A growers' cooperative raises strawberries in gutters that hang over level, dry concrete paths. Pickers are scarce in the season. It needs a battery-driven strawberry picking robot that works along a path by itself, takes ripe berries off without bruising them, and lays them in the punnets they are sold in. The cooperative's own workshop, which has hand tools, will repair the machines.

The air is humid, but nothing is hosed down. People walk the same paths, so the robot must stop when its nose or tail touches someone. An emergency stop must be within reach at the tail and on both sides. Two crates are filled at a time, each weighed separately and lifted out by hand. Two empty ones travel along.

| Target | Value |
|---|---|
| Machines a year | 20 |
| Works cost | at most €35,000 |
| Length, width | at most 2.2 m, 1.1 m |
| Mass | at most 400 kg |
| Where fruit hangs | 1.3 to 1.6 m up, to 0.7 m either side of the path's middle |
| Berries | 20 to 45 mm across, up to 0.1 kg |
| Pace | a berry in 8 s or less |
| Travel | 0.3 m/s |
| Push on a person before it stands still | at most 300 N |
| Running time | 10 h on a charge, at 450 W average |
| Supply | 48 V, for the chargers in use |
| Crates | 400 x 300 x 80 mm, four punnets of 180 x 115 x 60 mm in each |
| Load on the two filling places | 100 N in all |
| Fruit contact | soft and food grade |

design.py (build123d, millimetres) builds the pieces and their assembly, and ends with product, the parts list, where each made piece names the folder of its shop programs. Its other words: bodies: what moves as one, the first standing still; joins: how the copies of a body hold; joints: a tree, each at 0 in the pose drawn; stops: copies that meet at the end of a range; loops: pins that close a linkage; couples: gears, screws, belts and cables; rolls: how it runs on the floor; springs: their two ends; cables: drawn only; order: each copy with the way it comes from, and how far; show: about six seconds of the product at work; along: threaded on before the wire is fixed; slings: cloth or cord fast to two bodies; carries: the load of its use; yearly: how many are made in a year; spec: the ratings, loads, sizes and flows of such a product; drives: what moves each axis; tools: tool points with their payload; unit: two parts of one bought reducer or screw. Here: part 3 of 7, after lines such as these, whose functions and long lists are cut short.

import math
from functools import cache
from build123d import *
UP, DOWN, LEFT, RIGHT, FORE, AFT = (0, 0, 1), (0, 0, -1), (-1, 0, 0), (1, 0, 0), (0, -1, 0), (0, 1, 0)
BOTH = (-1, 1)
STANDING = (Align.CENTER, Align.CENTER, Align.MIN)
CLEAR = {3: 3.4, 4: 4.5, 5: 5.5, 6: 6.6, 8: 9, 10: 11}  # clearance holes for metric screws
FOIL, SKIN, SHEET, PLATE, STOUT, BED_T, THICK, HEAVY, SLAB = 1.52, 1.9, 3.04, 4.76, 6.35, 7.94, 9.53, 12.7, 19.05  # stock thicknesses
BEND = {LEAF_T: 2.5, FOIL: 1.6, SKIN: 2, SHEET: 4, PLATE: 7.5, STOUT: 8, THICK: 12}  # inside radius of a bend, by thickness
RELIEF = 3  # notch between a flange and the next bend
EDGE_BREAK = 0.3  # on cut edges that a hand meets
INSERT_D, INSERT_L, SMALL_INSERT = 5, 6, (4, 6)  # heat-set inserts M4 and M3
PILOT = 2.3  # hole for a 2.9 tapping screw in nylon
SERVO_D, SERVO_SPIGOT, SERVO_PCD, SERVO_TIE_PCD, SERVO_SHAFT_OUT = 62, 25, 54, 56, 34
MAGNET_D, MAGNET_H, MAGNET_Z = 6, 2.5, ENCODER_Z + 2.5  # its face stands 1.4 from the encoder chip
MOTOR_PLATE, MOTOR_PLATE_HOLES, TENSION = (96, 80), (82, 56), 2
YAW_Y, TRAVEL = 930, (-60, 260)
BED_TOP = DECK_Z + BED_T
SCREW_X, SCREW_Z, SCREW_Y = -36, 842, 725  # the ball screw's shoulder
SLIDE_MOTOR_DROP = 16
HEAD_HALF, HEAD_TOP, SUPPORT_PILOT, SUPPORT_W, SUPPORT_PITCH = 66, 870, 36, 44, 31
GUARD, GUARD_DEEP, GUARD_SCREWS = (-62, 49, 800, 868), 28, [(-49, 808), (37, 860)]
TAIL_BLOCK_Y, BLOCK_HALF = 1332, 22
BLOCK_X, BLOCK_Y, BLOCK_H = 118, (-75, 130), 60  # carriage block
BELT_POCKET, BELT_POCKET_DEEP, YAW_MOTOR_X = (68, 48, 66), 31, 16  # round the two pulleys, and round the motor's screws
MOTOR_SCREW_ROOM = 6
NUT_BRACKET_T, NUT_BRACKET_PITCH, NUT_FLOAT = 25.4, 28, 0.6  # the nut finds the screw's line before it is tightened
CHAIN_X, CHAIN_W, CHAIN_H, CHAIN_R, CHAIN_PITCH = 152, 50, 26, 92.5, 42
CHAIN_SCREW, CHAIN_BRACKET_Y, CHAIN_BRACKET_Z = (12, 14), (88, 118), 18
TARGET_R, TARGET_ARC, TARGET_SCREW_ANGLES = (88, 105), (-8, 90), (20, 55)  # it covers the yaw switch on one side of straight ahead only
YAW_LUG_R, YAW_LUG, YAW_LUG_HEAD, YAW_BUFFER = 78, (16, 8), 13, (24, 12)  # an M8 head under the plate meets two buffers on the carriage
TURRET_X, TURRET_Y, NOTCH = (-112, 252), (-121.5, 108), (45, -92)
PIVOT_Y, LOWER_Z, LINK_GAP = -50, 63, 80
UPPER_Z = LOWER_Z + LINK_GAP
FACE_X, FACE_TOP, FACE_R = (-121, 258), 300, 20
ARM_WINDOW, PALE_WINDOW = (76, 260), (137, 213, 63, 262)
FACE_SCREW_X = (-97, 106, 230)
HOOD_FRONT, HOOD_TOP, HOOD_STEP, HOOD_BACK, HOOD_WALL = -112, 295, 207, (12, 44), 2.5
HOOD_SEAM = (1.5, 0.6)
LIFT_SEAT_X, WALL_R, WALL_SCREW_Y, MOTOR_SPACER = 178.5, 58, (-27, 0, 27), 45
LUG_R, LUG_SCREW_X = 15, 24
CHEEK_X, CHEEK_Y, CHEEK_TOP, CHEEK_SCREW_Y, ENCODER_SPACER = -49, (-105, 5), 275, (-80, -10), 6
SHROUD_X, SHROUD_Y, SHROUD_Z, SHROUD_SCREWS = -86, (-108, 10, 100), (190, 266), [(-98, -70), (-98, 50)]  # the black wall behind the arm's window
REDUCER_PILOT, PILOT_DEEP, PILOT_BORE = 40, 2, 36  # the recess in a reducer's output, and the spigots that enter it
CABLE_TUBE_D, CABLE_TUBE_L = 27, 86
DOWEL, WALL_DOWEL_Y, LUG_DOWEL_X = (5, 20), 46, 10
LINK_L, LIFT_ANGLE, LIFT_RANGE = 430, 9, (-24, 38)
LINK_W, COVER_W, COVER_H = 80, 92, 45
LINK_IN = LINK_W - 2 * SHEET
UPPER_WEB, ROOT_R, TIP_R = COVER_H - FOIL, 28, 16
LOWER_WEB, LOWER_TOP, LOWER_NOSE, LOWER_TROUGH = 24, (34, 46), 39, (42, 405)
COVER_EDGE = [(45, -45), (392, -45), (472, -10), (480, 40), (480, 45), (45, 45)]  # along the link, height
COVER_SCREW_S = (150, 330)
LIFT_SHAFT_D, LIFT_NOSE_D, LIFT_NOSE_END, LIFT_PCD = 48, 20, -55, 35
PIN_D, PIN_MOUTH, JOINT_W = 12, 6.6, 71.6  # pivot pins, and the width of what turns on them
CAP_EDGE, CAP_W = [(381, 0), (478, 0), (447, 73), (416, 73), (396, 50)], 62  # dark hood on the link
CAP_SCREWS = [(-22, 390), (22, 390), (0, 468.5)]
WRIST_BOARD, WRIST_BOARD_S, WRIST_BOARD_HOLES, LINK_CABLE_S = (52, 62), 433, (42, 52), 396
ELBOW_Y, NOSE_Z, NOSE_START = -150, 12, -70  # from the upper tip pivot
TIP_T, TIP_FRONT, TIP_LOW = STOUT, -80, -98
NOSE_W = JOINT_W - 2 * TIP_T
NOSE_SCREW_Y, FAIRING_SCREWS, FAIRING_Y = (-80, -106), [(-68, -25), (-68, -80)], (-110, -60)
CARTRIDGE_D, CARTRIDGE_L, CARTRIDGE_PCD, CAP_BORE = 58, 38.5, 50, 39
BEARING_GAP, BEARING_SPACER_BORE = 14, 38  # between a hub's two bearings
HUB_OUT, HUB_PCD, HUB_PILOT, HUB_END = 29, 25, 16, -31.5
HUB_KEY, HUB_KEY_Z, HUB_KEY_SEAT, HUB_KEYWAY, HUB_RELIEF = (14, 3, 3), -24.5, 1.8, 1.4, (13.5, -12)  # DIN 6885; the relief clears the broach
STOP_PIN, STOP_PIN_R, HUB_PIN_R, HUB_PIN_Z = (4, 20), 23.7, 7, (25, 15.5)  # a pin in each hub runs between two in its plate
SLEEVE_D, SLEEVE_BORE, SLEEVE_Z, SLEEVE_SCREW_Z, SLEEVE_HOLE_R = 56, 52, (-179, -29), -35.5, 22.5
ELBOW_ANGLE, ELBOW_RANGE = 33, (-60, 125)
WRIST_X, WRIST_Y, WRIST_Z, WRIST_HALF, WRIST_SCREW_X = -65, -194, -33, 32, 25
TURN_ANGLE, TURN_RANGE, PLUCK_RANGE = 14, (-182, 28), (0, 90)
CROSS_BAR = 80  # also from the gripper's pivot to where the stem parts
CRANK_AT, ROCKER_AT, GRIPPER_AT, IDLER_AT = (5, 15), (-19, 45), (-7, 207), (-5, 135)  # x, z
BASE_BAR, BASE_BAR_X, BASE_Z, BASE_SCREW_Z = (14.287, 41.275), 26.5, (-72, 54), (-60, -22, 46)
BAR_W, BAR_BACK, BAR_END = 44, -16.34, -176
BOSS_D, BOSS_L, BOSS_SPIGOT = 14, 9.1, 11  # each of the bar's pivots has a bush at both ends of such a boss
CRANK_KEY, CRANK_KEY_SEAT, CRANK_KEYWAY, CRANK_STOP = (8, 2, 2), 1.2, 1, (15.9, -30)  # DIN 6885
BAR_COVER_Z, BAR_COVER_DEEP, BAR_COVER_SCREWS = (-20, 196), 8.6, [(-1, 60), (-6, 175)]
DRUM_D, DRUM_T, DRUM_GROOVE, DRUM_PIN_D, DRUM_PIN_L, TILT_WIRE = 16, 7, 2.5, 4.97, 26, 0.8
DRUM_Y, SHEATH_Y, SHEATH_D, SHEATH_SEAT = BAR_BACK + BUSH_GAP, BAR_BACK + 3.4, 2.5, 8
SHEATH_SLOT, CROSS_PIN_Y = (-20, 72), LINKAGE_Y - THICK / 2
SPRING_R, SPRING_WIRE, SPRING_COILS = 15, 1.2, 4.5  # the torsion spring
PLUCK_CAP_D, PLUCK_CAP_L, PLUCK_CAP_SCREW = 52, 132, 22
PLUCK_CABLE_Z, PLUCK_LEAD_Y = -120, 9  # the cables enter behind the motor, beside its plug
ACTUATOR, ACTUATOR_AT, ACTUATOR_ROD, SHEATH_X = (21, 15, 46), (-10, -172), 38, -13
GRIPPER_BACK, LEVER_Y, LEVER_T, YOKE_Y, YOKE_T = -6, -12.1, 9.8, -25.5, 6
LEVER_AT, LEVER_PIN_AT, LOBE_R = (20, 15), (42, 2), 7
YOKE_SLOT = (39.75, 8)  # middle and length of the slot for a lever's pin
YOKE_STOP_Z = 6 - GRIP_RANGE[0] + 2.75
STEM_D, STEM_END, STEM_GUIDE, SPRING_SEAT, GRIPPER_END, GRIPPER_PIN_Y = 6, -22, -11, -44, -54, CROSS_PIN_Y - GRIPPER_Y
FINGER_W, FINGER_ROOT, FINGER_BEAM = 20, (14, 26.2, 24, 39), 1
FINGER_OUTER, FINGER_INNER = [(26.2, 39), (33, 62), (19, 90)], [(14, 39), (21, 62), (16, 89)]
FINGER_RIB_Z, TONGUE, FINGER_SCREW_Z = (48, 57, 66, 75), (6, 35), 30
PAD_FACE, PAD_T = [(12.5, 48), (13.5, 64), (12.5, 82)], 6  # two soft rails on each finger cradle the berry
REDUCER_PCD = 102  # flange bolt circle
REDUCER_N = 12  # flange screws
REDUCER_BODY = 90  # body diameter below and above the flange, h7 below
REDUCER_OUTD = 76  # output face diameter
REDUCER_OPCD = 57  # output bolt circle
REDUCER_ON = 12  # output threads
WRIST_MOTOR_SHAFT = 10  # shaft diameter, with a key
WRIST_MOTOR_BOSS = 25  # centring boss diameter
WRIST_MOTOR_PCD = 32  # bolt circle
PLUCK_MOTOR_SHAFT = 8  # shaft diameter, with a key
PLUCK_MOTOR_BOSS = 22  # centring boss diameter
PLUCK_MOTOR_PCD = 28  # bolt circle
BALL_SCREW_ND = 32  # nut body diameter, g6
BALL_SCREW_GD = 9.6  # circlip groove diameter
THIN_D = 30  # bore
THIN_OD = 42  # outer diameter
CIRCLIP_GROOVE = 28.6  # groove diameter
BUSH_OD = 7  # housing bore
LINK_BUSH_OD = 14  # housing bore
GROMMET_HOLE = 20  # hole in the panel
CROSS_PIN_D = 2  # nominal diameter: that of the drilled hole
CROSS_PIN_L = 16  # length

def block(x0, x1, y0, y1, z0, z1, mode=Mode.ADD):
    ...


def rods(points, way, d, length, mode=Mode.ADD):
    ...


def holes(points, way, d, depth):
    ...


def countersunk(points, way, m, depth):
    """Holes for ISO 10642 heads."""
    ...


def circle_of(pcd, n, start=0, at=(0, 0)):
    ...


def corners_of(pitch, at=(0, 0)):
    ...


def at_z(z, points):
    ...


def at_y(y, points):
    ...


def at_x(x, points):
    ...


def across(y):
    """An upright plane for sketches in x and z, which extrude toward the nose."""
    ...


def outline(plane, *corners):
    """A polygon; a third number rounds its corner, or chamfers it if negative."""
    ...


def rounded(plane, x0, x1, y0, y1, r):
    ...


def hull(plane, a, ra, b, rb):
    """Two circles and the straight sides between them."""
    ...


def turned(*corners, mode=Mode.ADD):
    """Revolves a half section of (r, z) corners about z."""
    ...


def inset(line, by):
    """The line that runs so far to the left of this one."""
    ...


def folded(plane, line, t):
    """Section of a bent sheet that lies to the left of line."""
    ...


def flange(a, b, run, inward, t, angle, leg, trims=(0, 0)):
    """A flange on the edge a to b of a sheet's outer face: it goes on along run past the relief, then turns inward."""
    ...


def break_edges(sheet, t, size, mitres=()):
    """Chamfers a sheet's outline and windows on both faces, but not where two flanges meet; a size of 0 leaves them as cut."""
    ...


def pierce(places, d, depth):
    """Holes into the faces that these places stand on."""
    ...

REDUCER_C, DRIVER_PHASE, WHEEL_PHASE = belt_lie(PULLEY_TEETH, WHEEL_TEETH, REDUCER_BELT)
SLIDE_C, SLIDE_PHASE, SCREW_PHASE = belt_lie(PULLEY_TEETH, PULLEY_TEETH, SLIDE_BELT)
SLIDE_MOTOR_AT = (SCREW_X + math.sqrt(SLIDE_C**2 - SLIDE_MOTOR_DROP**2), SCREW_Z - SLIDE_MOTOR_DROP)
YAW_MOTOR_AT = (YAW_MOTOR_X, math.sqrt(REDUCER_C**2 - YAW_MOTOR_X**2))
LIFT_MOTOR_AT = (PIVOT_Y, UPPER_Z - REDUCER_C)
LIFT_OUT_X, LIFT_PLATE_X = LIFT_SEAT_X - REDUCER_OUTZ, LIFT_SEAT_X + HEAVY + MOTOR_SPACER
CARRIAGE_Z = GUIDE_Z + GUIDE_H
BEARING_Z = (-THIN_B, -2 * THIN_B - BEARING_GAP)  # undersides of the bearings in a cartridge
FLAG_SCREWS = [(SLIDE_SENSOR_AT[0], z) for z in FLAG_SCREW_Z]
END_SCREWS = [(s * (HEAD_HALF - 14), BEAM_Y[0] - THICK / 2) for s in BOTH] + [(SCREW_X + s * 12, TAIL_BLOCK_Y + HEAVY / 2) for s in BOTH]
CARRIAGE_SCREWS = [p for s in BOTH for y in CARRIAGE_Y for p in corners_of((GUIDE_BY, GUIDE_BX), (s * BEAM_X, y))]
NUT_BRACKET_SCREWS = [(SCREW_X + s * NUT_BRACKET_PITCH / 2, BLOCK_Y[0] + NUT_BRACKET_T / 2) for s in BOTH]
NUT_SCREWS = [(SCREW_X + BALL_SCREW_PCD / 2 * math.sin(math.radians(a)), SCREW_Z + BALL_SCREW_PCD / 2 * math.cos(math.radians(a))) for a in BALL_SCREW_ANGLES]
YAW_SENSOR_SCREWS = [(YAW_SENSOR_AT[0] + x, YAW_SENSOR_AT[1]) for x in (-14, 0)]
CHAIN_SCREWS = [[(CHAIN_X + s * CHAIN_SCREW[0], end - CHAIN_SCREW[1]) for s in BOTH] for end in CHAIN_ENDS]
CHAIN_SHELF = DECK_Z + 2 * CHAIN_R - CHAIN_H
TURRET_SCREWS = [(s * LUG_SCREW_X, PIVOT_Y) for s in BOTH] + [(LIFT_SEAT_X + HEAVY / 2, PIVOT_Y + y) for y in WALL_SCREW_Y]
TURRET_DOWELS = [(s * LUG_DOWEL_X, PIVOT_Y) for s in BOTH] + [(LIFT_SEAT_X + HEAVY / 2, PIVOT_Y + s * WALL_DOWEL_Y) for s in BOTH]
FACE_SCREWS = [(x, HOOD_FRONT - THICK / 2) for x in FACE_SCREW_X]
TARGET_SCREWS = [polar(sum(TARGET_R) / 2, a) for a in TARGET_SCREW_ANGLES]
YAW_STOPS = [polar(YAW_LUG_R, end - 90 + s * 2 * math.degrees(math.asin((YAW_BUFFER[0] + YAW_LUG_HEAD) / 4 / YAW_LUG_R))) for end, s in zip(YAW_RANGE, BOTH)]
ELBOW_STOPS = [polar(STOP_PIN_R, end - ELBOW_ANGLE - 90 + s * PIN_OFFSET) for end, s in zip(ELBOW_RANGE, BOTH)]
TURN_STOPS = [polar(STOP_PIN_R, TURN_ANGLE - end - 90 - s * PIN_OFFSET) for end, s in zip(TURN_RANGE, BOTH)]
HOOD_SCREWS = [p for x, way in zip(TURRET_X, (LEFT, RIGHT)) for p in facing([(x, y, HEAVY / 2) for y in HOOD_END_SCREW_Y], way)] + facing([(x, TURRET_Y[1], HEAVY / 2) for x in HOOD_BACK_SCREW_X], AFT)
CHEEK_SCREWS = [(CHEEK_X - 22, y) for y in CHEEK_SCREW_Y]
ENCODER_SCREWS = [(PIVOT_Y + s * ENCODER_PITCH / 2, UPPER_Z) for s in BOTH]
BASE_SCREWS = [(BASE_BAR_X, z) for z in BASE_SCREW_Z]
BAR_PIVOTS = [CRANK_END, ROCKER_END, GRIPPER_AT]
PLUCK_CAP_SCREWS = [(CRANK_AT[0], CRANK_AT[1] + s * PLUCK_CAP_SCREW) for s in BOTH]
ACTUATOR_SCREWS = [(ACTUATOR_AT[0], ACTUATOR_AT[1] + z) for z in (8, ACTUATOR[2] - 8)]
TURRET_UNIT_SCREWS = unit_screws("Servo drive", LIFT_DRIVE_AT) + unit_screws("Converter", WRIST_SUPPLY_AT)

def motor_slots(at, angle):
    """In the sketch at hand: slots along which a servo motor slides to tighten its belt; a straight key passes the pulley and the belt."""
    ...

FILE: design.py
@cache
def make_head_plate():
    with BuildPart() as plate:
        with BuildSketch(Plane.XZ):
            add(outline(Plane.XY, (-HEAD_HALF, BED_TOP), (HEAD_HALF, BED_TOP), (HEAD_HALF, HEAD_TOP, 5), (-HEAD_HALF, HEAD_TOP, 5)))
            motor_slots(SLIDE_MOTOR_AT, -math.degrees(math.asin(SLIDE_MOTOR_DROP / SLIDE_C)))
        extrude(amount=THICK)
        holes([(SCREW_X, 0, SCREW_Z)], FORE, SUPPORT_PILOT + 0.03, THICK)
        holes(at_y(0, corners_of((SUPPORT_PITCH, SUPPORT_PITCH), (SCREW_X, SCREW_Z)) + GUARD_SCREWS), FORE, 4, THICK)
        holes([(x, -THICK / 2, BED_TOP) for x, _ in END_SCREWS[:2]], UP, 5, 12)
    return plate.part


@cache
def make_tail_block():
    with BuildPart() as plate:
        extrude(outline(Plane.XZ, (-BLOCK_HALF, BED_TOP - SCREW_Z), (BLOCK_HALF, BED_TOP - SCREW_Z), (BLOCK_HALF, BLOCK_HALF, 6), (-BLOCK_HALF, BLOCK_HALF, 6)), -HEAVY)
        holes([(0, 0, 0)], AFT, 26.02, HEAVY)  # floating bearing 6000
        holes([(x - SCREW_X, HEAVY / 2, BED_TOP - SCREW_Z) for x, _ in END_SCREWS[2:]], UP, 5, 12)
    return plate.part


@cache
def make_belt_guard():
    x0, x1, z0, z1 = GUARD
    with BuildPart() as guard:
        extrude(rounded(Plane.XZ, *GUARD, 6), GUARD_DEEP)
        chamfer(guard.faces().sort_by(Axis.Y)[0].edges(), 1)
        extrude(rounded(Plane.XZ, x0 + 2, x1 - 2, z0 + 2, z1 - 2, 4), GUARD_DEEP - 2, mode=Mode.SUBTRACT)
        rods(at_y(0, GUARD_SCREWS), FORE, 9, GUARD_DEEP - 1)
        holes(at_y(0, GUARD_SCREWS), FORE, CLEAR[4], GUARD_DEEP)
    return guard.part


@cache
def make_nut_bracket():
    top = CARRIAGE_Z - SCREW_Z
    with BuildPart() as bracket:
        block(-BLOCK_HALF, BLOCK_HALF, 0, NUT_BRACKET_T, -27, top)
        holes([(0, 0, 0)], AFT, BALL_SCREW_ND + NUT_FLOAT, NUT_BRACKET_T)
        holes([(x - SCREW_X, 0, z - SCREW_Z) for x, z in NUT_SCREWS], AFT, 4, 12)
        holes([(x - SCREW_X, NUT_BRACKET_T / 2, top) for x, _ in NUT_BRACKET_SCREWS], DOWN, 5, 15)
    return bracket.part


@cache
def make_carriage_block():
    with BuildPart() as carriage:
        extrude(rounded(Plane.XY, -BLOCK_X, BLOCK_X, *BLOCK_Y, 12), BLOCK_H)
        holes([(0, 0, 0)], UP, REDUCER_BODY + 0.02, BLOCK_H)
        extrude(hull(Plane.XY, (0, 0), BELT_POCKET[0] / 2, YAW_MOTOR_AT, BELT_POCKET[1] / 2), BELT_POCKET_DEEP, mode=Mode.SUBTRACT)
        holes(at_z(0, [YAW_MOTOR_AT]), UP, BELT_POCKET[2], MOTOR_SCREW_ROOM)
        holes(at_z(BLOCK_H, circle_of(REDUCER_PCD, REDUCER_N)), DOWN, 4, 12)
        holes(at_z(BLOCK_H, CARRIAGE_SCREWS + NUT_BRACKET_SCREWS), DOWN, CLEAR[5], BLOCK_H)
        holes(at_z(BLOCK_H, CARRIAGE_SCREWS + NUT_BRACKET_SCREWS), DOWN, 10, 5.5)
        holes(at_z(BLOCK_H, YAW_SENSOR_SCREWS), DOWN, 3, 9)
        holes(at_z(BLOCK_H, YAW_STOPS), DOWN, 8, 17)
        holes(at_y(BLOCK_Y[0], FLAG_SCREWS), AFT, 3, 9)
        holes(at_z(0, corners_of(MOTOR_PLATE_HOLES, YAW_MOTOR_AT)), UP, 5, 12)
        holes([(BLOCK_X, y, CHAIN_BRACKET_Z) for y in CHAIN_BRACKET_Y], LEFT, 5, 12)
    return carriage.part


@cache
def make_chain_bracket():
    top = CHAIN_SHELF - CARRIAGE_Z
    with BuildPart() as bracket:
        extrude(folded(across(CHAIN_BRACKET_Y[1] + 9), [(CHAIN_X + CHAIN_W / 2, top), (BLOCK_X, top), (BLOCK_X, CHAIN_BRACKET_Z - 10)], PLATE), CHAIN_BRACKET_Y[1] - CHAIN_BRACKET_Y[0] + 18)
        holes([(BLOCK_X, y, CHAIN_BRACKET_Z) for y in CHAIN_BRACKET_Y], RIGHT, CLEAR[5], PLATE)
        holes([(x, y - YAW_Y, top) for x, y in CHAIN_SCREWS[1]], DOWN, 4, PLATE)
    return bracket.part


# Turret


@cache
def make_turret_plate():
    skirt, (half, deep) = HOOD_WALL + 0.2, NOTCH
    x0, x1, y0, y1 = TURRET_X[0] + skirt, TURRET_X[1] - skirt, TURRET_Y[0], TURRET_Y[1] - skirt
    with BuildPart() as plate:
        extrude(outline(Plane.XY, (x0, y0, 3), (-half, y0, 3), (-half, deep, 6), (half, deep, 6), (half, y0, 3), (x1, y0, 3), (x1, y1, 3), (x0, y1, 3)), HEAVY)
        holes([(0, 0, 0)], UP, REDUCER_PILOT, HEAVY)
        holes(at_z(0, circle_of(REDUCER_OPCD, REDUCER_ON) + FACE_SCREWS), UP, CLEAR[4], HEAVY)
        pierce([p * Pos(0, 0, -skirt) for p in HOOD_SCREWS], 4, 12)
        holes(at_z(0, TURRET_SCREWS), UP, CLEAR[6], HEAVY)
        holes(at_z(0, TURRET_DOWELS), UP, DOWEL[0] - 0.02, HEAVY)
        holes(at_z(0, CHEEK_SCREWS), UP, 5, HEAVY)
        holes([(0, -YAW_LUG_R, 0)], UP, 8, HEAVY)
        holes(at_z(0, TURRET_UNIT_SCREWS + SHROUD_SCREWS + TARGET_SCREWS), UP, 4, HEAVY)
    return plate.part


@cache
def make_yaw_target():
    (inner, outer), (start, end) = TARGET_R, TARGET_ARC
    with BuildPart() as target:
        with BuildSketch():
            with BuildLine():
                outside, inside = CenterArc((0, 0), outer, start, end - start), CenterArc((0, 0), inner, start, end - start)
                Line(outside @ 0, inside @ 0)
                Line(outside @ 1, inside @ 1)
            make_face()
        extrude(amount=PLATE, dir=DOWN)
        countersunk(at_z(-PLATE, TARGET_SCREWS), UP, 4, PLATE)
    return target.part


@cache
def make_cable_tube():
    r, seat = CABLE_TUBE_D / 2, REDUCER_PILOT / 2 - 0.03
    with BuildPart() as tube:
        turned((r - 2, 2, -0.8), (seat + 1.5, 2, -0.5), (seat + 1.5, 0), (seat, 0), (seat, -10, -0.8), (r, -10), (r, -CABLE_TUBE_L, -0.4), (r - 2, -CABLE_TUBE_L))
    return tube.part


@cache
def make_pilot_ring():
    """Centres the turret plate on the yaw reducer."""
    r, bore, low, top = REDUCER_PILOT / 2 - 0.02, PILOT_BORE / 2, 0.1 - PILOT_DEEP, HEAVY - 10
    with BuildPart() as ring:
        turned((bore, top), (r, top, -0.4), (r, low, -0.4), (bore, low))
    return ring.part


@cache
def make_shoulder_lug():
    top = LOWER_Z - HEAVY
    with BuildPart() as lug:
        with BuildSketch(Plane.YZ):
            Circle(LUG_R)
            Rectangle(2 * LUG_R, top, align=(Align.CENTER, Align.MAX))
            Circle(LINK_BUSH_OD / 2, mode=Mode.SUBTRACT)
        extrude(amount=JOINT_W / 2, both=True)
        holes([(s * LUG_SCREW_X, 0, -top) for s in BOTH], UP, 6, 16)
        holes([(s * LUG_DOWEL_X, 0, -top) for s in BOTH], UP, DOWEL[0] + 0.02, 10)
    return lug.part


@cache
def make_reducer_wall():
    low = HEAVY - UPPER_Z
    with BuildPart() as wall:
        with BuildSketch(Plane.YZ):
            Circle(WALL_R)
            Rectangle(2 * WALL_R, -low, align=(Align.CENTER, Align.MAX))
            Circle(REDUCER_BODY / 2 + 0.01, mode=Mode.SUBTRACT)
        extrude(amount=HEAVY)
        holes(at_x(0, circle_of(REDUCER_PCD, REDUCER_N)), RIGHT, 4, HEAVY)
        holes(at_x(0, corners_of(MOTOR_PLATE_HOLES, (0, -REDUCER_C))), RIGHT, 5, HEAVY)
        holes([(0, 0, -LINK_GAP)], RIGHT, 20, HEAVY)  # for the key of the lower pin's screw
        holes([(HEAVY / 2, y, low) for y in WALL_SCREW_Y], UP, 6, 16)
        holes([(HEAVY / 2, s * WALL_DOWEL_Y, low) for s in BOTH], UP, DOWEL[0] + 0.02, 10)
    return wall.part


@cache
def make_lift_shaft():
    """Along z from the link's middle; the reducer lies toward -z."""
    r, nose, seat, out = LIFT_SHAFT_D / 2, LIFT_NOSE_D / 2 - 0.02, -LINK_W / 2, -LIFT_OUT_X
    pilot, end = REDUCER_PILOT / 2 - 0.02, out - PILOT_DEEP + 0.1
    with BuildPart() as shaft:
        turned((0, -LIFT_NOSE_END), (nose, -LIFT_NOSE_END, -1), (nose, seat), (r, seat, -0.5), (r, out + 8), (REDUCER_OUTD / 2 - 1, out + 8, -0.5), (REDUCER_OUTD / 2 - 1, out, -0.5), (pilot, out), (pilot, end, -0.4), (PILOT_BORE / 2, end), (PILOT_BORE / 2, out + 2), (0, out + 2))
        holes([(0, 0, -LIFT_NOSE_END)], DOWN, MAGNET_D + 0.1, MAGNET_H)
        holes(at_z(out, circle_of(REDUCER_OPCD, REDUCER_ON)), UP, CLEAR[4], 8)
        holes(at_z(seat, circle_of(LIFT_PCD, 6)), DOWN, 5, 15)
    return shaft.part


@cache
def make_link_hub():
    half = LINK_IN / 2 - 0.02
    with BuildPart() as hub:
        turned((LIFT_NOSE_D / 2, half, -0.5), (LIFT_SHAFT_D / 2, half, -1), (LIFT_SHAFT_D / 2, -half, -1), (LIFT_NOSE_D / 2, -half, -0.5))
        holes(at_z(half, circle_of(LIFT_PCD, 6)), DOWN, 6.2, LINK_IN)
    return hub.part


@cache
def make_cheek():
    y0, y1 = CHEEK_Y
    with BuildPart() as cheek:
        extrude(folded(across(y1), [(CHEEK_X - 32, HEAVY), (CHEEK_X, HEAVY), (CHEEK_X, CHEEK_TOP)], SHEET), y1 - y0)
        holes(at_z(HEAVY, CHEEK_SCREWS), UP, CLEAR[5], SHEET)
        holes([(CHEEK_X, PIVOT_Y, UPPER_Z)], LEFT, LIFT_NOSE_D + 4, SHEET)
        holes(at_x(CHEEK_X, ENCODER_SCREWS), LEFT, 3, SHEET)
    return cheek.part


@cache
def make_shroud():
    (front, step, back), (mid, top), low = SHROUD_Y, SHROUD_Z, HEAVY + FOIL + BEND[FOIL] + RELIEF
    with BuildPart() as shroud:
        extrude(outline(Plane.YZ.offset(SHROUD_X - FOIL), (front, low), (back, low), (back, mid, 4), (step, mid, 2), (step, top), (front, top, 4)), FOIL)
        flange((SHROUD_X, front + 8, low), (SHROUD_X, back - 8, low), DOWN, LEFT, FOIL, 90, 17)
        flange((SHROUD_X - FOIL, step, mid + 4), (SHROUD_X - FOIL, step, top), AFT, RIGHT, FOIL, 90, 2 * ARM_WINDOW[0])
        holes(at_z(HEAVY, SHROUD_SCREWS), UP, CLEAR[4], FOIL)
    return shroud.part


@cache
def make_green_face():
    (x0, x1), (half, top) = FACE_X, ARM_WINDOW
    with BuildPart() as face:
        extrude(outline(Plane.XZ, (x0, HEAVY, 4), (-half, HEAVY, 2), (-half, top, 12), (half, top, 12), (half, HEAVY, 2), (x1, HEAVY, 4), (x1, FACE_TOP, FACE_R), (x0, FACE_TOP, FACE_R)), THICK)
        extrude(rounded(Plane.XZ, *PALE_WINDOW, 14), THICK, mode=Mode.SUBTRACT)
        holes([(x, -THICK / 2, HEAVY) for x in FACE_SCREW_X], UP, 4, 12)
    return face.part


def hood_half(side):
    """The stepped hood behind the green face, parted beside the arm's window."""
    w, seam, end = HOOD_WALL, ARM_WINDOW[0] + side * 0.2, TURRET_X[side > 0]
    line = [(TURRET_Y[1], 0), (TURRET_Y[1], HOOD_STEP), (HOOD_BACK[1], HOOD_STEP), (HOOD_BACK[0], HOOD_TOP), (HOOD_FRONT, HOOD_TOP), (HOOD_FRONT, 0)]
    radii = (8, 4, 8, 4)
    inner = inset(line, w)
    with BuildPart() as hood:
        extrude(outline(Plane.YZ.offset(seam), line[0], *[(*p, r) for p, r in zip(line[1:5], radii)], line[5]), end - seam)
        extrude(outline(Plane.YZ.offset(seam), inner[0], *[(*p, r) for p, r in zip(inner[1:5], (8 - w, 4 + w, 8 - w, 4 - w))], inner[5]), end - seam - side * w, mode=Mode.SUBTRACT)
        block(seam, end - side * w, HOOD_FRONT, HOOD_FRONT + w, 0, HEAVY, Mode.SUBTRACT)  # the front stands on the turret plate
        pierce(HOOD_SCREWS, CLEAR[4], w)
        block(end, end - side * HOOD_SEAM[1], HOOD_FRONT, HOOD_BACK[1], HOOD_STEP - HOOD_SEAM[0], HOOD_STEP, Mode.SUBTRACT)  # seam under the upper step
        if side < 0:
            block(-ARM_WINDOW[0] - 2, seam, HOOD_FRONT, HOOD_FRONT + w, HEAVY, ARM_WINDOW[1] + 4, Mode.SUBTRACT)
        else:  # it goes down over the lift motor and its cable
            holes([(end, *LIFT_MOTOR_AT)], LEFT, SERVO_D + 2, w)
            block(end - w, end, PIVOT_Y - SERVO_D / 2 - 1, PIVOT_Y + SERVO_D / 2 + 1, 0, LIFT_MOTOR_AT[1], Mode.SUBTRACT)
            block(end - w, end, 14, 22, 0, HEAVY + 22, Mode.SUBTRACT)
    return hood.part


@cache
def make_left_hood():
    return hood_half(-1)


@cache
def make_right_hood():
    return hood_half(1)


# Main links


@cache
def make_upper_link(edge_break=EDGE_BREAK):
    half, low = LINK_W / 2, UPPER_WEB - BEND[SHEET] - SHEET - 1
    with BuildPart() as link:
        extrude(folded(across(ROOT_R), [(half, low), (half, UPPER_WEB), (-half, UPPER_WEB), (-half, low)], SHEET), LINK_L + ROOT_R + TIP_R)
        with BuildSketch(Plane.YZ.offset(-half), Plane.YZ.offset(half - SHEET)):
            add(outline(Plane.XY, (ROOT_R, low), (ROOT_R, -ROOT_R, ROOT_R), (-ROOT_R, -ROOT_R, 20), (-2 * ROOT_R, -TIP_R, 20), (-LINK_L - TIP_R, -TIP_R, TIP_R), (-LINK_L - TIP_R, low)))
        extrude(amount=SHEET)
        holes([(-half, 0, 0)], RIGHT, LIFT_NOSE_D + 0.3, LINK_W)
        holes(at_x(-half, circle_of(LIFT_PCD, 6, 90)), RIGHT, CLEAR[5], LINK_W)
        for s in BOTH:  # the cones of the pin's screws centre it
            countersunk([(s * half, -LINK_L, 0)], (-s, 0, 0), 5, SHEET)
        holes([(0, -s, UPPER_WEB) for s in COVER_SCREW_S], DOWN, 3, SHEET)
        holes([(x, -s, UPPER_WEB) for x, s in CAP_SCREWS[:2]], DOWN, 8, SHEET)  # room for the hood's screw heads
        holes([(0, -LINK_CABLE_S, UPPER_WEB)], DOWN, GROMMET_HOLE + 3, SHEET)
        break_edges(link, SHEET, edge_break)
    return link.part


@cache
def make_link_cover(edge_break=EDGE_BREAK):
    half = COVER_W / 2
    with BuildPart() as cover:
        extrude(folded(Plane.XZ, [(half, -COVER_H), (half, COVER_H), (-half, COVER_H), (-half, -COVER_H)], FOIL), 2 * LINK_L)
        extrude(outline(Plane.YZ, *[(-s, h, 4) if h < COVER_H else (-s, h) for s, h in COVER_EDGE]), half, both=True, mode=Mode.INTERSECT)
        holes([(0, -s, COVER_H) for s in COVER_SCREW_S], DOWN, CLEAR[3], FOIL)
        holes([(x, -s, COVER_H) for x, s in CAP_SCREWS], DOWN, CLEAR[3], FOIL)
        holes([(0, -LINK_CABLE_S, COVER_H)], DOWN, GROMMET_HOLE, FOIL)
        holes(at_z(COVER_H, corners_of(WRIST_BOARD_HOLES, (0, -WRIST_BOARD_S))), DOWN, 4.2, FOIL)  # clinch standoffs
        break_edges(cover, FOIL, edge_break)
    return cover.part


@cache
def make_lower_link(edge_break=EDGE_BREAK):
    half, edge = LINK_W / 2, BEND[SHEET] + SHEET + 2 - LOWER_WEB
    (s0, s1), (top0, top1), nose = LOWER_TROUGH, LOWER_TOP, -LINK_L - LOWER_NOSE
    with BuildPart() as link:
        extrude(folded(across(-s0), [(-half, edge), (-half, -LOWER_WEB), (half, -LOWER_WEB), (half, edge)], SHEET), s1 - s0)
        with BuildSketch(Plane.YZ.offset(-half), Plane.YZ.offset(half - SHEET)):
            add(outline(Plane.XY, (LOWER_WEB - 4, edge, 12), (LOWER_WEB - 4, top0, 20), (-110, top0), (-150, top1), (nose, top1, 4), (nose, -LOWER_WEB, 4), (-s1 - 4, -LOWER_WEB, 2), (-s1 - 4, edge)))
        extrude(amount=SHEET)
        for s in BOTH:  # the cones of the pins' screws centre them
            countersunk([(s * half, 0, 0), (s * half, -LINK_L, 0)], (-s, 0, 0), 5, SHEET)
        break_edges(link, SHEET, edge_break)
    return link.part

@cache
def make_link_pin():
    half, r = LINK_IN / 2 - 0.02, PIN_D / 2 - 0.02
    with BuildPart() as pin:
        turned((0, half), (r, half, -0.5), (r, -half, -0.5), (0, -half))
        for s in BOTH:
            holes([(0, 0, s * half)], (0, 0, -s), 5, 16)
            with Locations(Plane((0, 0, s * half), z_dir=(0, 0, -s))):  # clear of the screw's head
                Cone(PIN_MOUTH / 2, 0, PIN_MOUTH / 2, align=STANDING, mode=Mode.SUBTRACT)
    return pin.part


@cache
def make_board_hood():
    edge = [(-s, h) for s, h in CAP_EDGE[::-1]]
    line = [edge[4], *edge[:4]]
    with BuildPart() as hood:
        extrude(outline(Plane.YZ, line[0], *[(*p, 8) for p in line[1:4]], line[4]), CAP_W / 2, both=True)
        fillet([e for e in hood.edges() if abs(e.center().X) > CAP_W / 2 - 0.1 and e.center().Z > 0.1], 3)
        inner = inset(line, 2)
        extrude(outline(Plane.YZ, (inner[0][0], -1), *[(*p, 6) for p in inner[1:4]], (inner[4][0] - 0.8, -1)), CAP_W / 2 - 2, both=True, mode=Mode.SUBTRACT)
        for x, s in CAP_SCREWS:
            block(x - 4, x + 4, -s + (4 if x == 0 else 6), -s - (5 if x == 0 else 4), 0, 9)
        holes([(x, -s, 0) for x, s in CAP_SCREWS], UP, PILOT, 9)
    return hood.part


# Tip block and wrist


@cache
def make_tip_plate():
    top, end = NOSE_Z + SLAB, NOSE_SCREW_Y[1] - 10
    with BuildPart() as plate:
        extrude(outline(Plane.YZ, (TIP_R, TIP_R, TIP_R), (NOSE_START + 4, TIP_R, 4), (NOSE_START, top, 2), (end, top, 2), (end, NOSE_Z, 4), (TIP_FRONT, -20, 10), (TIP_FRONT, TIP_LOW, 4), (TIP_R, -LINK_GAP - TIP_R, TIP_R)), TIP_T / 2, both=True)
        holes([(-TIP_T / 2, 0, 0), (-TIP_T / 2, 0, -LINK_GAP)], RIGHT, LINK_BUSH_OD, TIP_T)
        holes([(-TIP_T / 2, y, NOSE_Z + SLAB / 2) for y in NOSE_SCREW_Y], RIGHT, CLEAR[5], TIP_T)
        holes(at_x(-TIP_T / 2, FAIRING_SCREWS), RIGHT, CLEAR[3], TIP_T)
    return plate.part


@cache
def make_elbow_plate():
    """About the elbow's axis."""
    half = NOSE_W / 2
    with BuildPart() as plate:
        with BuildSketch():
            Circle(half)
            Rectangle(NOSE_W, NOSE_START - ELBOW_Y, align=(Align.CENTER, Align.MIN))
            Circle(CAP_BORE / 2, mode=Mode.SUBTRACT)
        extrude(amount=SLAB)
        holes(at_z(0, circle_of(CARTRIDGE_PCD, 4, 45)), UP, CLEAR[3], SLAB)
        holes([(0, 56, 0)], UP, 14, SLAB)  # cables
        holes(at_z(SLAB, ELBOW_STOPS), DOWN, STOP_PIN[0] - 0.02, SLAB)
        for s in BOTH:
            holes([(s * half, y - ELBOW_Y, SLAB / 2) for y in NOSE_SCREW_Y], (-s, 0, 0), 5, 14)
    return plate.part


@cache
def make_tip_fairing():
    half, (y0, y1) = NOSE_W / 2, FAIRING_Y
    with BuildPart() as fairing:
        extrude(outline(Plane.XY.offset(TIP_LOW), (-half, y1), (-half, y0, half - 2), (half, y0, half - 2), (half, y1)), NOSE_Z - 0.3 - TIP_LOW)
        extrude(outline(Plane.XY.offset(TIP_LOW), (10 - half, y1), (10 - half, y1 - 14), (2.5 - half, y1 - 16), (2.5 - half, y0 + 2.5, half - 4.5), (half - 2.5, y0 + 2.5, half - 4.5), (half - 2.5, y1 - 16), (half - 10, y1 - 14), (half - 10, y1)), NOSE_Z - TIP_LOW, mode=Mode.SUBTRACT)
        for s in BOTH:
            holes(at_x(s * half, FAIRING_SCREWS), (-s, 0, 0), PILOT, 10)
    return fairing.part


@cache
def make_cartridge():
    r, seat, low = CARTRIDGE_D / 2, THIN_OD / 2, -CARTRIDGE_L
    spigot, boss = SLEEVE_BORE / 2 - 0.15, WRIST_MOTOR_BOSS / 2 + 0.03
    with BuildPart() as cartridge:
        turned((seat, 0, -0.4), (r, 0, -0.5), (r, SLEEVE_Z[1], -0.5), (spigot, SLEEVE_Z[1]), (spigot, low, -0.5), (boss, low), (boss, low + 4), (seat - 1, low + 4), (seat - 1, BEARING_Z[1]), (seat, BEARING_Z[1]))
        holes(at_z(0, circle_of(CARTRIDGE_PCD, 4, 45)), DOWN, 3, 10)
        holes(at_z(low, circle_of(WRIST_MOTOR_PCD, 4, 45)), UP, CLEAR[4], 4)
        for s in BOTH:
            holes([(s * spigot, 0, SLEEVE_SCREW_Z)], (-s, 0, 0), 3, 5)
    return cartridge.part


@cache
def make_bearing_spacer():
    with BuildPart() as spacer:
        turned((BEARING_SPACER_BORE / 2, BEARING_GAP), (THIN_OD / 2 - 0.05, BEARING_GAP, -0.3), (THIN_OD / 2 - 0.05, 0, -0.3), (BEARING_SPACER_BORE / 2, 0))
    return spacer.part


@cache
def make_wrist_hub():
    seat, groove, low, r = THIN_D / 2 + 0.005, CIRCLIP_GROOVE / 2, BEARING_Z[1], 16.8
    pilot, bore, (relief, floor) = HUB_PILOT / 2 - 0.03, WRIST_MOTOR_SHAFT / 2 + 0.01, HUB_RELIEF
    with BuildPart() as hub:
        turned((relief / 2, HUB_OUT + 3), (pilot, HUB_OUT + 3, -0.5), (pilot, HUB_OUT), (r, HUB_OUT, -0.5), (r, 0), (seat, 0), (seat, low), (groove, low), (groove, low - 1.6), (seat, low - 1.6), (seat, HUB_END, -0.4), (bore, HUB_END), (bore, floor), (relief / 2, floor))
        block(0, WRIST_MOTOR_SHAFT / 2 + HUB_KEYWAY, -HUB_KEY[1] / 2, HUB_KEY[1] / 2, HUB_END, floor, Mode.SUBTRACT)
        holes([(0, -r, z) for z in HUB_PIN_Z], AFT, STOP_PIN[0] - 0.02, r)  # for the elbow's pin, and the turn-over's
        holes(at_z(HUB_OUT, circle_of(HUB_PCD, 4, 45)), DOWN, 4, 12)
    return hub.part


@cache
def make_motor_sleeve():
    r, bore, (low, top) = SLEEVE_D / 2, SLEEVE_BORE / 2, SLEEVE_Z
    with BuildPart() as sleeve:
        turned((0, low), (r, low, 2), (r, top), (bore, top), (bore, low + 2.5), (0, low + 2.5))
        holes([(-r, 0, SLEEVE_SCREW_Z)], RIGHT, CLEAR[3], SLEEVE_D)
        holes([(0, SLEEVE_HOLE_R, low)], UP, 6.5, 2.5)
    return sleeve.part


@cache
def make_forearm():
    x0, x1, end = WRIST_X - WRIST_HALF, WRIST_X + WRIST_HALF, WRIST_Y - THICK
    with BuildPart() as arm:
        extrude(outline(Plane.XY, (x0, end, 3), (x1, end, 3), (29, -30, 20), (29, 29, 28), (-29, 29, 20), (x0, -60, 30)), THICK)
        extrude(outline(Plane.XY, (x0 + 16, end + 30, 8), (x1 - 6, end + 30, 8), (8, -36, 8), (x0 + 34, -36, 8), (x0 + 16, -64, 8)), THICK, mode=Mode.SUBTRACT)
        holes([(0, 0, 0)], UP, HUB_PILOT, THICK)
        holes(at_z(0, circle_of(HUB_PCD, 4, 45 - ELBOW_ANGLE)), UP, CLEAR[4], THICK)
        countersunk([(WRIST_X + s * WRIST_SCREW_X, WRIST_Y - THICK / 2, THICK) for s in BOTH], DOWN, 4, THICK)
    return arm.part


@cache
def make_wrist_plate():
    """About the turn-over axis."""
    with BuildPart() as plate:
        with BuildSketch():
            Circle(WRIST_HALF)
            Rectangle(2 * WRIST_HALF, -WRIST_Z, align=(Align.CENTER, Align.MIN))
            Circle(CAP_BORE / 2, mode=Mode.SUBTRACT)
        extrude(amount=THICK)
        holes(at_z(0, circle_of(CARTRIDGE_PCD, 4, 45)), UP, CLEAR[3], THICK)
        holes([(s * WRIST_SCREW_X, -WRIST_Z, THICK / 2) for s in BOTH], FORE, 4, 14)
        holes(at_z(0, TURN_STOPS), UP, STOP_PIN[0] - 0.02, THICK)
    return plate.part


# Plucking element


@cache
def make_back_plate():
    right, (low, top) = BASE_BAR_X + BASE_BAR[0] / 2, BASE_Z
    with BuildPart() as plate:
        extrude(outline(Plane.XZ, (right, low, 2), (right, top, 2), (12, top, 6), (-19, 14, 10), (-19, -14, 10), (12, low, 6)), PLATE)
        holes([(0, 0, 0)], FORE, HUB_PILOT, PLATE)
        holes(at_y(0, circle_of(HUB_PCD, 4, 45 + TURN_ANGLE)), FORE, CLEAR[4], PLATE)
        holes(at_y(0, BASE_SCREWS), FORE, CLEAR[4], PLATE)
    return plate.part


@cache
def make_base_bar():
    with BuildPart() as bar:
        block(-BASE_BAR[0] / 2, BASE_BAR[0] / 2, -BASE_BAR[1], 0, *BASE_Z)
        holes([(0, 0, z) for z in BASE_SCREW_Z], FORE, 4, 11)
        holes([(0, -BASE_BAR[1], z) for z in BASE_SCREW_Z], AFT, 4, 11)
    return bar.part


@cache
def make_front_plate():
    right, (low, top) = BASE_BAR_X + BASE_BAR[0] / 2, BASE_Z
    with BuildPart() as plate:
        extrude(rounded(Plane.XZ, -34, right, low, top + 1, 4), PLATE)
        holes(at_y(0, [CRANK_AT]), FORE, PLUCK_MOTOR_BOSS + 0.2, PLATE)
        holes(at_y(0, circle_of(PLUCK_MOTOR_PCD, 4, 45, CRANK_AT) + PLUCK_CAP_SCREWS), FORE, CLEAR[3], PLATE)
        holes(at_y(0, [ROCKER_AT]), FORE, BUSH_OD, PLATE)
        holes(at_y(0, [CRANK_STOP]), FORE, STOP_PIN[0] - 0.02, PLATE)
        holes(at_y(0, BASE_SCREWS), FORE, CLEAR[4], PLATE)
    return plate.part


@cache
def make_lower_cross_bar():
    with BuildPart() as bar:
        extrude(hull(Plane.XZ, (0, 0), 10, (0, -CROSS_BAR), CROSS_PIN_L / 2), THICK)
        holes([(0, 0, 0)], FORE, PLUCK_MOTOR_SHAFT + 0.02, THICK)
        block(-CRANK_KEY[1] / 2, CRANK_KEY[1] / 2, -THICK, 0, 0, PLUCK_MOTOR_SHAFT / 2 + CRANK_KEYWAY, Mode.SUBTRACT)
        holes([(0, 0, -CROSS_BAR)], FORE, DRUM_PIN_D, THICK)
        holes([(0, -THICK / 2, 10)], DOWN, 4, 10)  # set screw, on the key
        holes([(-10, -THICK / 2, -CROSS_BAR)], RIGHT, CROSS_PIN_D, 20)
    return bar.part


@cache
def make_upper_cross_bar():
    with BuildPart() as bar:
        extrude(hull(Plane.XZ, (0, 0), 6.5, (0, -CROSS_BAR), 6.5), THICK)
        holes([(0, 0, 0), (0, 0, -CROSS_BAR)], FORE, 4, THICK)
    return bar.part


@cache
def make_action_bar():
    x0, x1, (x, z) = GRIPPER_AT[0] - BAR_W / 2, GRIPPER_AT[0] + BAR_W / 2, GRIPPER_AT
    pad = ACTUATOR_AT[1] + ACTUATOR[2]
    with BuildPart() as bar:
        extrude(outline(Plane.XZ, (x0, z - 10, 5), (x - 10, z + 13, 6), (x + 10, z + 13, 6), (x1, z - 10, 5), (x1, BAR_END, 14), (x0 + 8, BAR_END, 14), (x0 + 8, pad, 4), (2, pad, 4), (2, -80, 4), (x0, -70, 6)), PLATE)
        holes(at_y(0, BAR_PIVOTS), FORE, BOSS_SPIGOT, PLATE)
        holes(at_y(0, [IDLER_AT]), FORE, 4, PLATE)
        holes(at_y(0, ACTUATOR_SCREWS + BAR_COVER_SCREWS), FORE, CLEAR[3], PLATE)
        holes([(x - SPRING_WIRE, 0, z - SPRING_R)], FORE, SPRING_WIRE + 0.4, PLATE)  # the torsion spring's leg
        with BuildSketch(Plane.XZ):  # the finger wire's sheath comes through
            with Locations(SHEATH_SLOT):
                SlotOverall(24, 5, rotation=90)
        extrude(amount=PLATE, mode=Mode.SUBTRACT)
    return bar.part


@cache
def make_pivot_boss():
    """Its spigot is pressed into the action bar, and a bush into each end."""
    bore, spigot = BUSH_OD / 2, BOSS_SPIGOT / 2 + 0.015
    with BuildPart() as boss:
        turned((bore, BOSS_L), (BOSS_D / 2, BOSS_L, -0.5), (BOSS_D / 2, 0), (spigot, 0), (spigot, -PLATE, -0.3), (bore, -PLATE))
    return boss.part


@cache
def make_bar_cover():
    x0, x1, (low, top), deep = GRIPPER_AT[0] - BAR_W / 2, GRIPPER_AT[0] + BAR_W / 2, BAR_COVER_Z, BAR_COVER_DEEP
    with BuildPart() as cover:
        extrude(outline(Plane.XY.offset(low), (x0, 0), (x0 + 1.5, 0), (x0 + 1.5, deep - 1.2), (x1 - 1.5, deep - 1.2), (x1 - 1.5, 0), (x1, 0), (x1, deep, 1.5), (x0, deep, 1.5)), top - low)
        rods(at_y(0, BAR_COVER_SCREWS), AFT, 7, deep - 1)
        holes(at_y(0, BAR_COVER_SCREWS), AFT, PILOT, deep)
        holes(at_y(0, [IDLER_AT]), AFT, 11, deep)
        block(x0, SHEATH_X + 3, 0, deep, low, low + 2 + SHEATH_SEAT)  # holds the finger wire's sheath
        holes([(SHEATH_X, SHEATH_Y - BAR_BACK, low)], UP, 1.5, 6)
        holes([(SHEATH_X, SHEATH_Y - BAR_BACK, low + 2)], UP, SHEATH_D + 0.2, SHEATH_SEAT)
    return cover.part


@cache
def make_drum_pin():
    r, pin = (DRUM_D - TILT_WIRE) / 2, DRUM_PIN_D / 2
    with BuildPart() as drum:
        turned((0, DRUM_T), (r + 1.2, DRUM_T), (r + 1.2, DRUM_GROOVE + 1), (r, DRUM_GROOVE + 1), (r, DRUM_GROOVE - 1), (r + 1.2, DRUM_GROOVE - 1), (r + 1.2, 0), (pin, 0), (pin, -DRUM_PIN_L, -0.4), (0, -DRUM_PIN_L))
        holes([(-r, 0, DRUM_GROOVE)], RIGHT, 2, 2 * r)  # each strand makes a turn, passes through here, and is pinched taut with the gripper straight
        holes([(0, 0, DRUM_T)], DOWN, 3, DRUM_T - 1)
        holes([(-pin, 0, CROSS_PIN_Y - DRUM_Y)], RIGHT, CROSS_PIN_D, 2 * pin)
    return drum.part


@cache
def make_guide_wheel():
    r = (DRUM_D - TILT_WIRE) / 2
    with BuildPart() as wheel:
        turned((2.55, 0), (r + 1.2, 0), (r + 1.2, 2.5), (r, 2.5), (r, 4.5), (r + 1.2, 4.5), (r + 1.2, 5.8), (2.55, 5.8))
    return wheel.part


@cache
def make_pluck_cap():
    r, bore = PLUCK_CAP_D / 2, PLUCK_CAP_D / 2 - 2
    with BuildPart() as cap:
        turned((0, -PLUCK_CAP_L), (r, -PLUCK_CAP_L, 6), (r, 0), (bore, 0), (bore, 2 - PLUCK_CAP_L, 4), (0, 2 - PLUCK_CAP_L))
        rods([(s * PLUCK_CAP_SCREW, 0, 0) for s in BOTH], DOWN, 6.5, 12)
        holes([(s * PLUCK_CAP_SCREW, 0, 0) for s in BOTH], DOWN, PILOT, 10)
        holes([(-r, 0, PLUCK_CABLE_Z)], RIGHT, 7, 4)  # the head's cable
        holes([(-r, PLUCK_LEAD_Y, PLUCK_CABLE_Z)], RIGHT, 4, 8)  # the finger actuator's lead
    return cap.part


# Gripper


@cache
def make_gripper_body():
    (x, z), front = LEVER_AT, YOKE_Y - 6
    with BuildPart() as body:
        extrude(outline(across(GRIPPER_BACK), (-8, GRIPPER_END), (8, GRIPPER_END), (8, 4, 2), (x + 6, z - 7, 4), (x + 6, z + 6, 5), (-x - 6, z + 6, 5), (-x - 6, z - 7, 4), (-8, 4, 2)), 6)
        block(-8, 8, front, GRIPPER_BACK, GRIPPER_END, STEM_GUIDE)
        block(-8, 8, YOKE_Y + 3.5, GRIPPER_BACK, STEM_GUIDE, z + 6)  # the yoke slides along this rib
        rods([(0, 0, 0)], FORE, 2 * SPRING_R - 4, 6 - GRIPPER_BACK)  # carries the torsion spring
        holes([(0, 0, 0)], FORE, BOSS_D + 1, BOSS_L)
        holes([(0, 0, 0)], FORE, DRUM_PIN_D - 0.07, 19.5)  # the drum pin is pressed in
        holes([(8, GRIPPER_PIN_Y, 0)], LEFT, CROSS_PIN_D, 16)
        holes([(-SPRING_WIRE, GRIPPER_BACK, SPRING_R)], FORE, SPRING_WIRE + 0.4, 5.5)
        holes([(s * x, GRIPPER_BACK - 6, z) for s in BOTH], AFT, *SMALL_INSERT)
        holes([(0, YOKE_Y, STEM_GUIDE)], DOWN, STEM_D + 0.5, STEM_GUIDE - SPRING_SEAT)
        holes([(0, YOKE_Y, GRIPPER_END)], UP, 1.5, SPRING_SEAT - GRIPPER_END)  # the finger wire
        holes([(0, YOKE_Y, GRIPPER_END)], UP, SHEATH_D + 0.2, SHEATH_SEAT)  # its sheath stops here
        holes([(0, YOKE_Y + 3.5, YOKE_STOP_Z)], AFT, PILOT, 12)  # a screw's head stops the yoke
    return body.part


@cache
def make_yoke():
    x, z = LEVER_PIN_AT
    with BuildPart() as yoke:
        with BuildSketch(Plane.XZ):
            with Locations((0, 1)):
                Rectangle(2 * x - 10, 10)
            with Locations(*[(s * YOKE_SLOT[0], z) for s in BOTH]):
                SlotCenterToCenter(YOKE_SLOT[1], 2 * LOBE_R - 2)
                SlotCenterToCenter(YOKE_SLOT[1], 3.25, mode=Mode.SUBTRACT)
        extrude(amount=YOKE_T / 2, both=True)
        rods([(0, 0, -4)], DOWN, STEM_D - 0.1, -4 - STEM_END)
        holes([(0, 0, 6)], DOWN, 1.5, 6 - STEM_END)  # the finger wire, crimped above
    return yoke.part


@cache
def make_finger_lever():
    x, z = LEVER_AT
    with BuildPart() as lever:
        extrude(hull(Plane.XZ, LEVER_AT, 6, LEVER_PIN_AT, 4.5), LEVER_T / 2, both=True)
        block(x - TONGUE[0] / 2, x + TONGUE[0] / 2, -LEVER_T / 2, LEVER_T / 2, z, TONGUE[1])
        holes([(x, LEVER_T / 2, z)], FORE, 4.1, LEVER_T)
        holes(at_y(LEVER_T / 2, [LEVER_PIN_AT]), FORE, 3.1, LEVER_T)
        holes([(x + TONGUE[0] / 2, 0, FINGER_SCREW_Z)], LEFT, PILOT, TONGUE[0])
    return lever.part


@cache
def make_finger():
    x0, x1, low, top = FINGER_ROOT
    x = LEVER_AT[0]
    with BuildPart() as finger:
        with BuildSketch(Plane.XZ):
            with BuildLine():
                ThreePointArc(*FINGER_OUTER)
                Line(FINGER_OUTER[2], FINGER_INNER[2])
                ThreePointArc(*FINGER_INNER[::-1])
                Polyline((x0, top), (x0, low), (x1, low), (x1, top))
            make_face()
        extrude(amount=FINGER_W / 2, both=True)
        with BuildSketch(Plane.XZ):  # cells between the two beams
            with BuildLine():
                outer, inner = [(a - FINGER_BEAM * 1.1, b) for a, b in FINGER_OUTER], [(a + FINGER_BEAM * 1.05, b) for a, b in FINGER_INNER]
                ThreePointArc(*outer)
                Line(outer[2], inner[2])
                ThreePointArc(*inner[::-1])
                Line(inner[0], outer[0])
            make_face()
            with Locations(*[(x, z) for z in FINGER_RIB_Z]):
                Rectangle(2 * FINGER_W, 1.2, mode=Mode.SUBTRACT)
            with Locations((x, FINGER_RIB_Z[-1] + 8)):
                Rectangle(FINGER_W, FINGER_W, align=(Align.CENTER, Align.MIN), mode=Mode.SUBTRACT)
        extrude(amount=FINGER_W / 2, both=True, mode=Mode.SUBTRACT)
        block(x - TONGUE[0] / 2 - 0.2, x + TONGUE[0] / 2, -LEVER_T / 2 - 0.2, LEVER_T / 2 + 0.2, low, TONGUE[1], Mode.SUBTRACT)
        holes([(x1, 0, FINGER_SCREW_Z)], LEFT, CLEAR[3], x1 - x0)
    return finger.part


@cache
def make_finger_pad():
    with BuildPart() as pad:
        with BuildSketch(Plane.XZ):
            with BuildLine():
                ThreePointArc(*FINGER_INNER)
                Line(FINGER_INNER[2], PAD_FACE[2])
                ThreePointArc(*PAD_FACE[::-1])
                Line(PAD_FACE[0], FINGER_INNER[0])
            make_face()
        extrude(amount=PAD_T / 2, both=True)
    return pad.part


@cache
def make_closing_spring():
    with BuildPart() as spring:
        Cylinder(3, STEM_END - SPRING_SEAT, align=STANDING)
        Cylinder(2.3, STEM_END - SPRING_SEAT, align=STANDING, mode=Mode.SUBTRACT)
    return spring.part


# Standard parts and bought units


def socket(top, across_flats, depth):
    with BuildSketch(Plane.XY.offset(top)) as hexagon:
        RegularPolygon(across_flats / 2, 6, major_radius=False)
    extrude(hexagon.sketch, -depth, mode=Mode.SUBTRACT)


@cache
def make_cap_screw(m, length):
    """ISO 4762."""
    head, key = {3: (5.5, 2.5), 4: (7, 3), 5: (8.5, 4), 6: (10, 5), 8: (13, 6), 10: (16, 8)}[m]
    with BuildPart() as screw:
        turned((0, m), (head / 2, m), (head / 2, 0), (m / 2, 0), (m / 2, -length), (0, -length))
        socket(m, key, 0.55 * m)
    return screw.part


@cache
def make_button_screw(m, length):
    """ISO 7380."""
    head, key = {3: (5.7, 2), 4: (7.6, 2.5), 5: (9.5, 3), 6: (10.5, 4), 8: (14, 5)}[m]
    with BuildPart() as screw:
        turned((0, 0.55 * m), (0.28 * head, 0.55 * m), (head / 2, 0.16 * m), (head / 2, 0), (m / 2, 0), (m / 2, -length), (0, -length))
        socket(0.55 * m, key, 0.35 * m)
    return screw.part


@cache
def make_sunk_screw(m, length):
    """ISO 10642."""
    with BuildPart() as screw:
        turned((0, 0), (1.12 * m, 0), (m / 2, -0.62 * m), (m / 2, -length), (0, -length))
        socket(0, {4: 2.5, 5: 3, 6: 4}[m], 0.35 * m)
    return screw.part


@cache
def make_set_screw(m, length):
    """ISO 4026."""
    with BuildPart() as screw:
        rods([(0, 0, 0)], DOWN, m, length)
        socket(0, m / 2, 0.4 * length)
    return screw.part


@cache
def make_tapping_screw(length):
    with BuildPart() as screw:
        turned((0, 2.4), (1.8, 2.4), (2.75, 1.4), (2.75, 0), (1.45, 0), (1.45, 2.3 - length), (0.3, -length), (0, -length))
        block(-1.5, 1.5, -0.35, 0.35, 1.2, 2.4, Mode.SUBTRACT)
        block(-0.35, 0.35, -1.5, 1.5, 1.2, 2.4, Mode.SUBTRACT)
    return screw.part


@cache
def make_shoulder_screw(d, length):
    m, thread, head, high = {4: (3, 7, 7, 3), 5: (4, 8, 9, 4)}[d]
    with BuildPart() as screw:
        turned((0, length + high), (head / 2, length + high), (head / 2, length), (d / 2 - 0.02, length), (d / 2 - 0.02, 0), (m / 2, 0), (m / 2, -thread), (0, -thread))
        socket(length + high, d / 2, high / 2)
    return screw.part


@cache
def make_nut(m, across_flats, high):
    with BuildPart() as nut:
        with BuildSketch():
            RegularPolygon(across_flats / 2, 6, major_radius=False)
            Circle(m / 2, mode=Mode.SUBTRACT)
        extrude(amount=high)
    return nut.part


@cache
def make_lock_nut(m):
    """ISO 7040."""
    across_flats, high, top = {6: (10, 5.2, 7), 8: (13, 6.8, 9.2), 10: (16, 8.4, 11.4)}[m]
    with BuildPart() as nut:
        add(make_nut(m, across_flats, high))
        turned((m / 2, high), (0.47 * across_flats, high), (0.4 * across_flats, top), (m / 2, top))
    return nut.part


@cache
def make_ring(bore, outer, high, low=0):
    """Washers, spacers, inserts, standoffs, pins and the rings of small bearings."""
    with BuildPart() as ring:
        turned((bore / 2, low), (outer / 2, low), (outer / 2, low + high), (bore / 2, low + high))
    return ring.part


@cache
def make_dowel(d, length):
    with BuildPart() as dowel:
        turned((0, 0), (d / 2, 0, -d / 10), (d / 2, length, -d / 10), (0, length))
    return dowel.part


@cache
def make_outer_ring(inner, outer, wide):
    """Of a ball bearing, with its balls and seals."""
    seal, lip, mid = (inner + outer) / 4, inner / 2 + 0.05, wide / 2
    with BuildPart() as ring:
        turned((lip, 0.4), (seal, 0.4), (seal, 0), (outer / 2, 0, -0.3), (outer / 2, wide, -0.3), (seal, wide), (seal, wide - 0.4), (lip, wide - 0.4), (lip, mid + 1.2), (lip - 1, mid), (lip, mid - 1.2))
    return ring.part


@cache
def make_inner_ring(bore, outer, wide):
    r, mid = outer / 2, wide / 2
    with BuildPart() as ring:
        turned((bore / 2, 0), (r, 0), (r, mid - 1.2), (r - 1, mid), (r, mid + 1.2), (r, wide), (bore / 2, wide))
    return ring.part


@cache
def make_small_circlip():
    """DIN 471 for a shaft of 10."""
    with BuildPart() as ring:
        turned((BALL_SCREW_GD / 2, 0), (6.6, 0), (6.6, 1), (BALL_SCREW_GD / 2, 1))
        block(-1, 1, -7, 0, 0, 1, Mode.SUBTRACT)
    return ring.part


@cache
def make_clinch_nut():
    with BuildPart() as nut:
        turned((2, -0.9), (2.7, -0.9), (2.7, 0), (3.95, 0), (3.95, 2), (2, 2))
    return nut.part
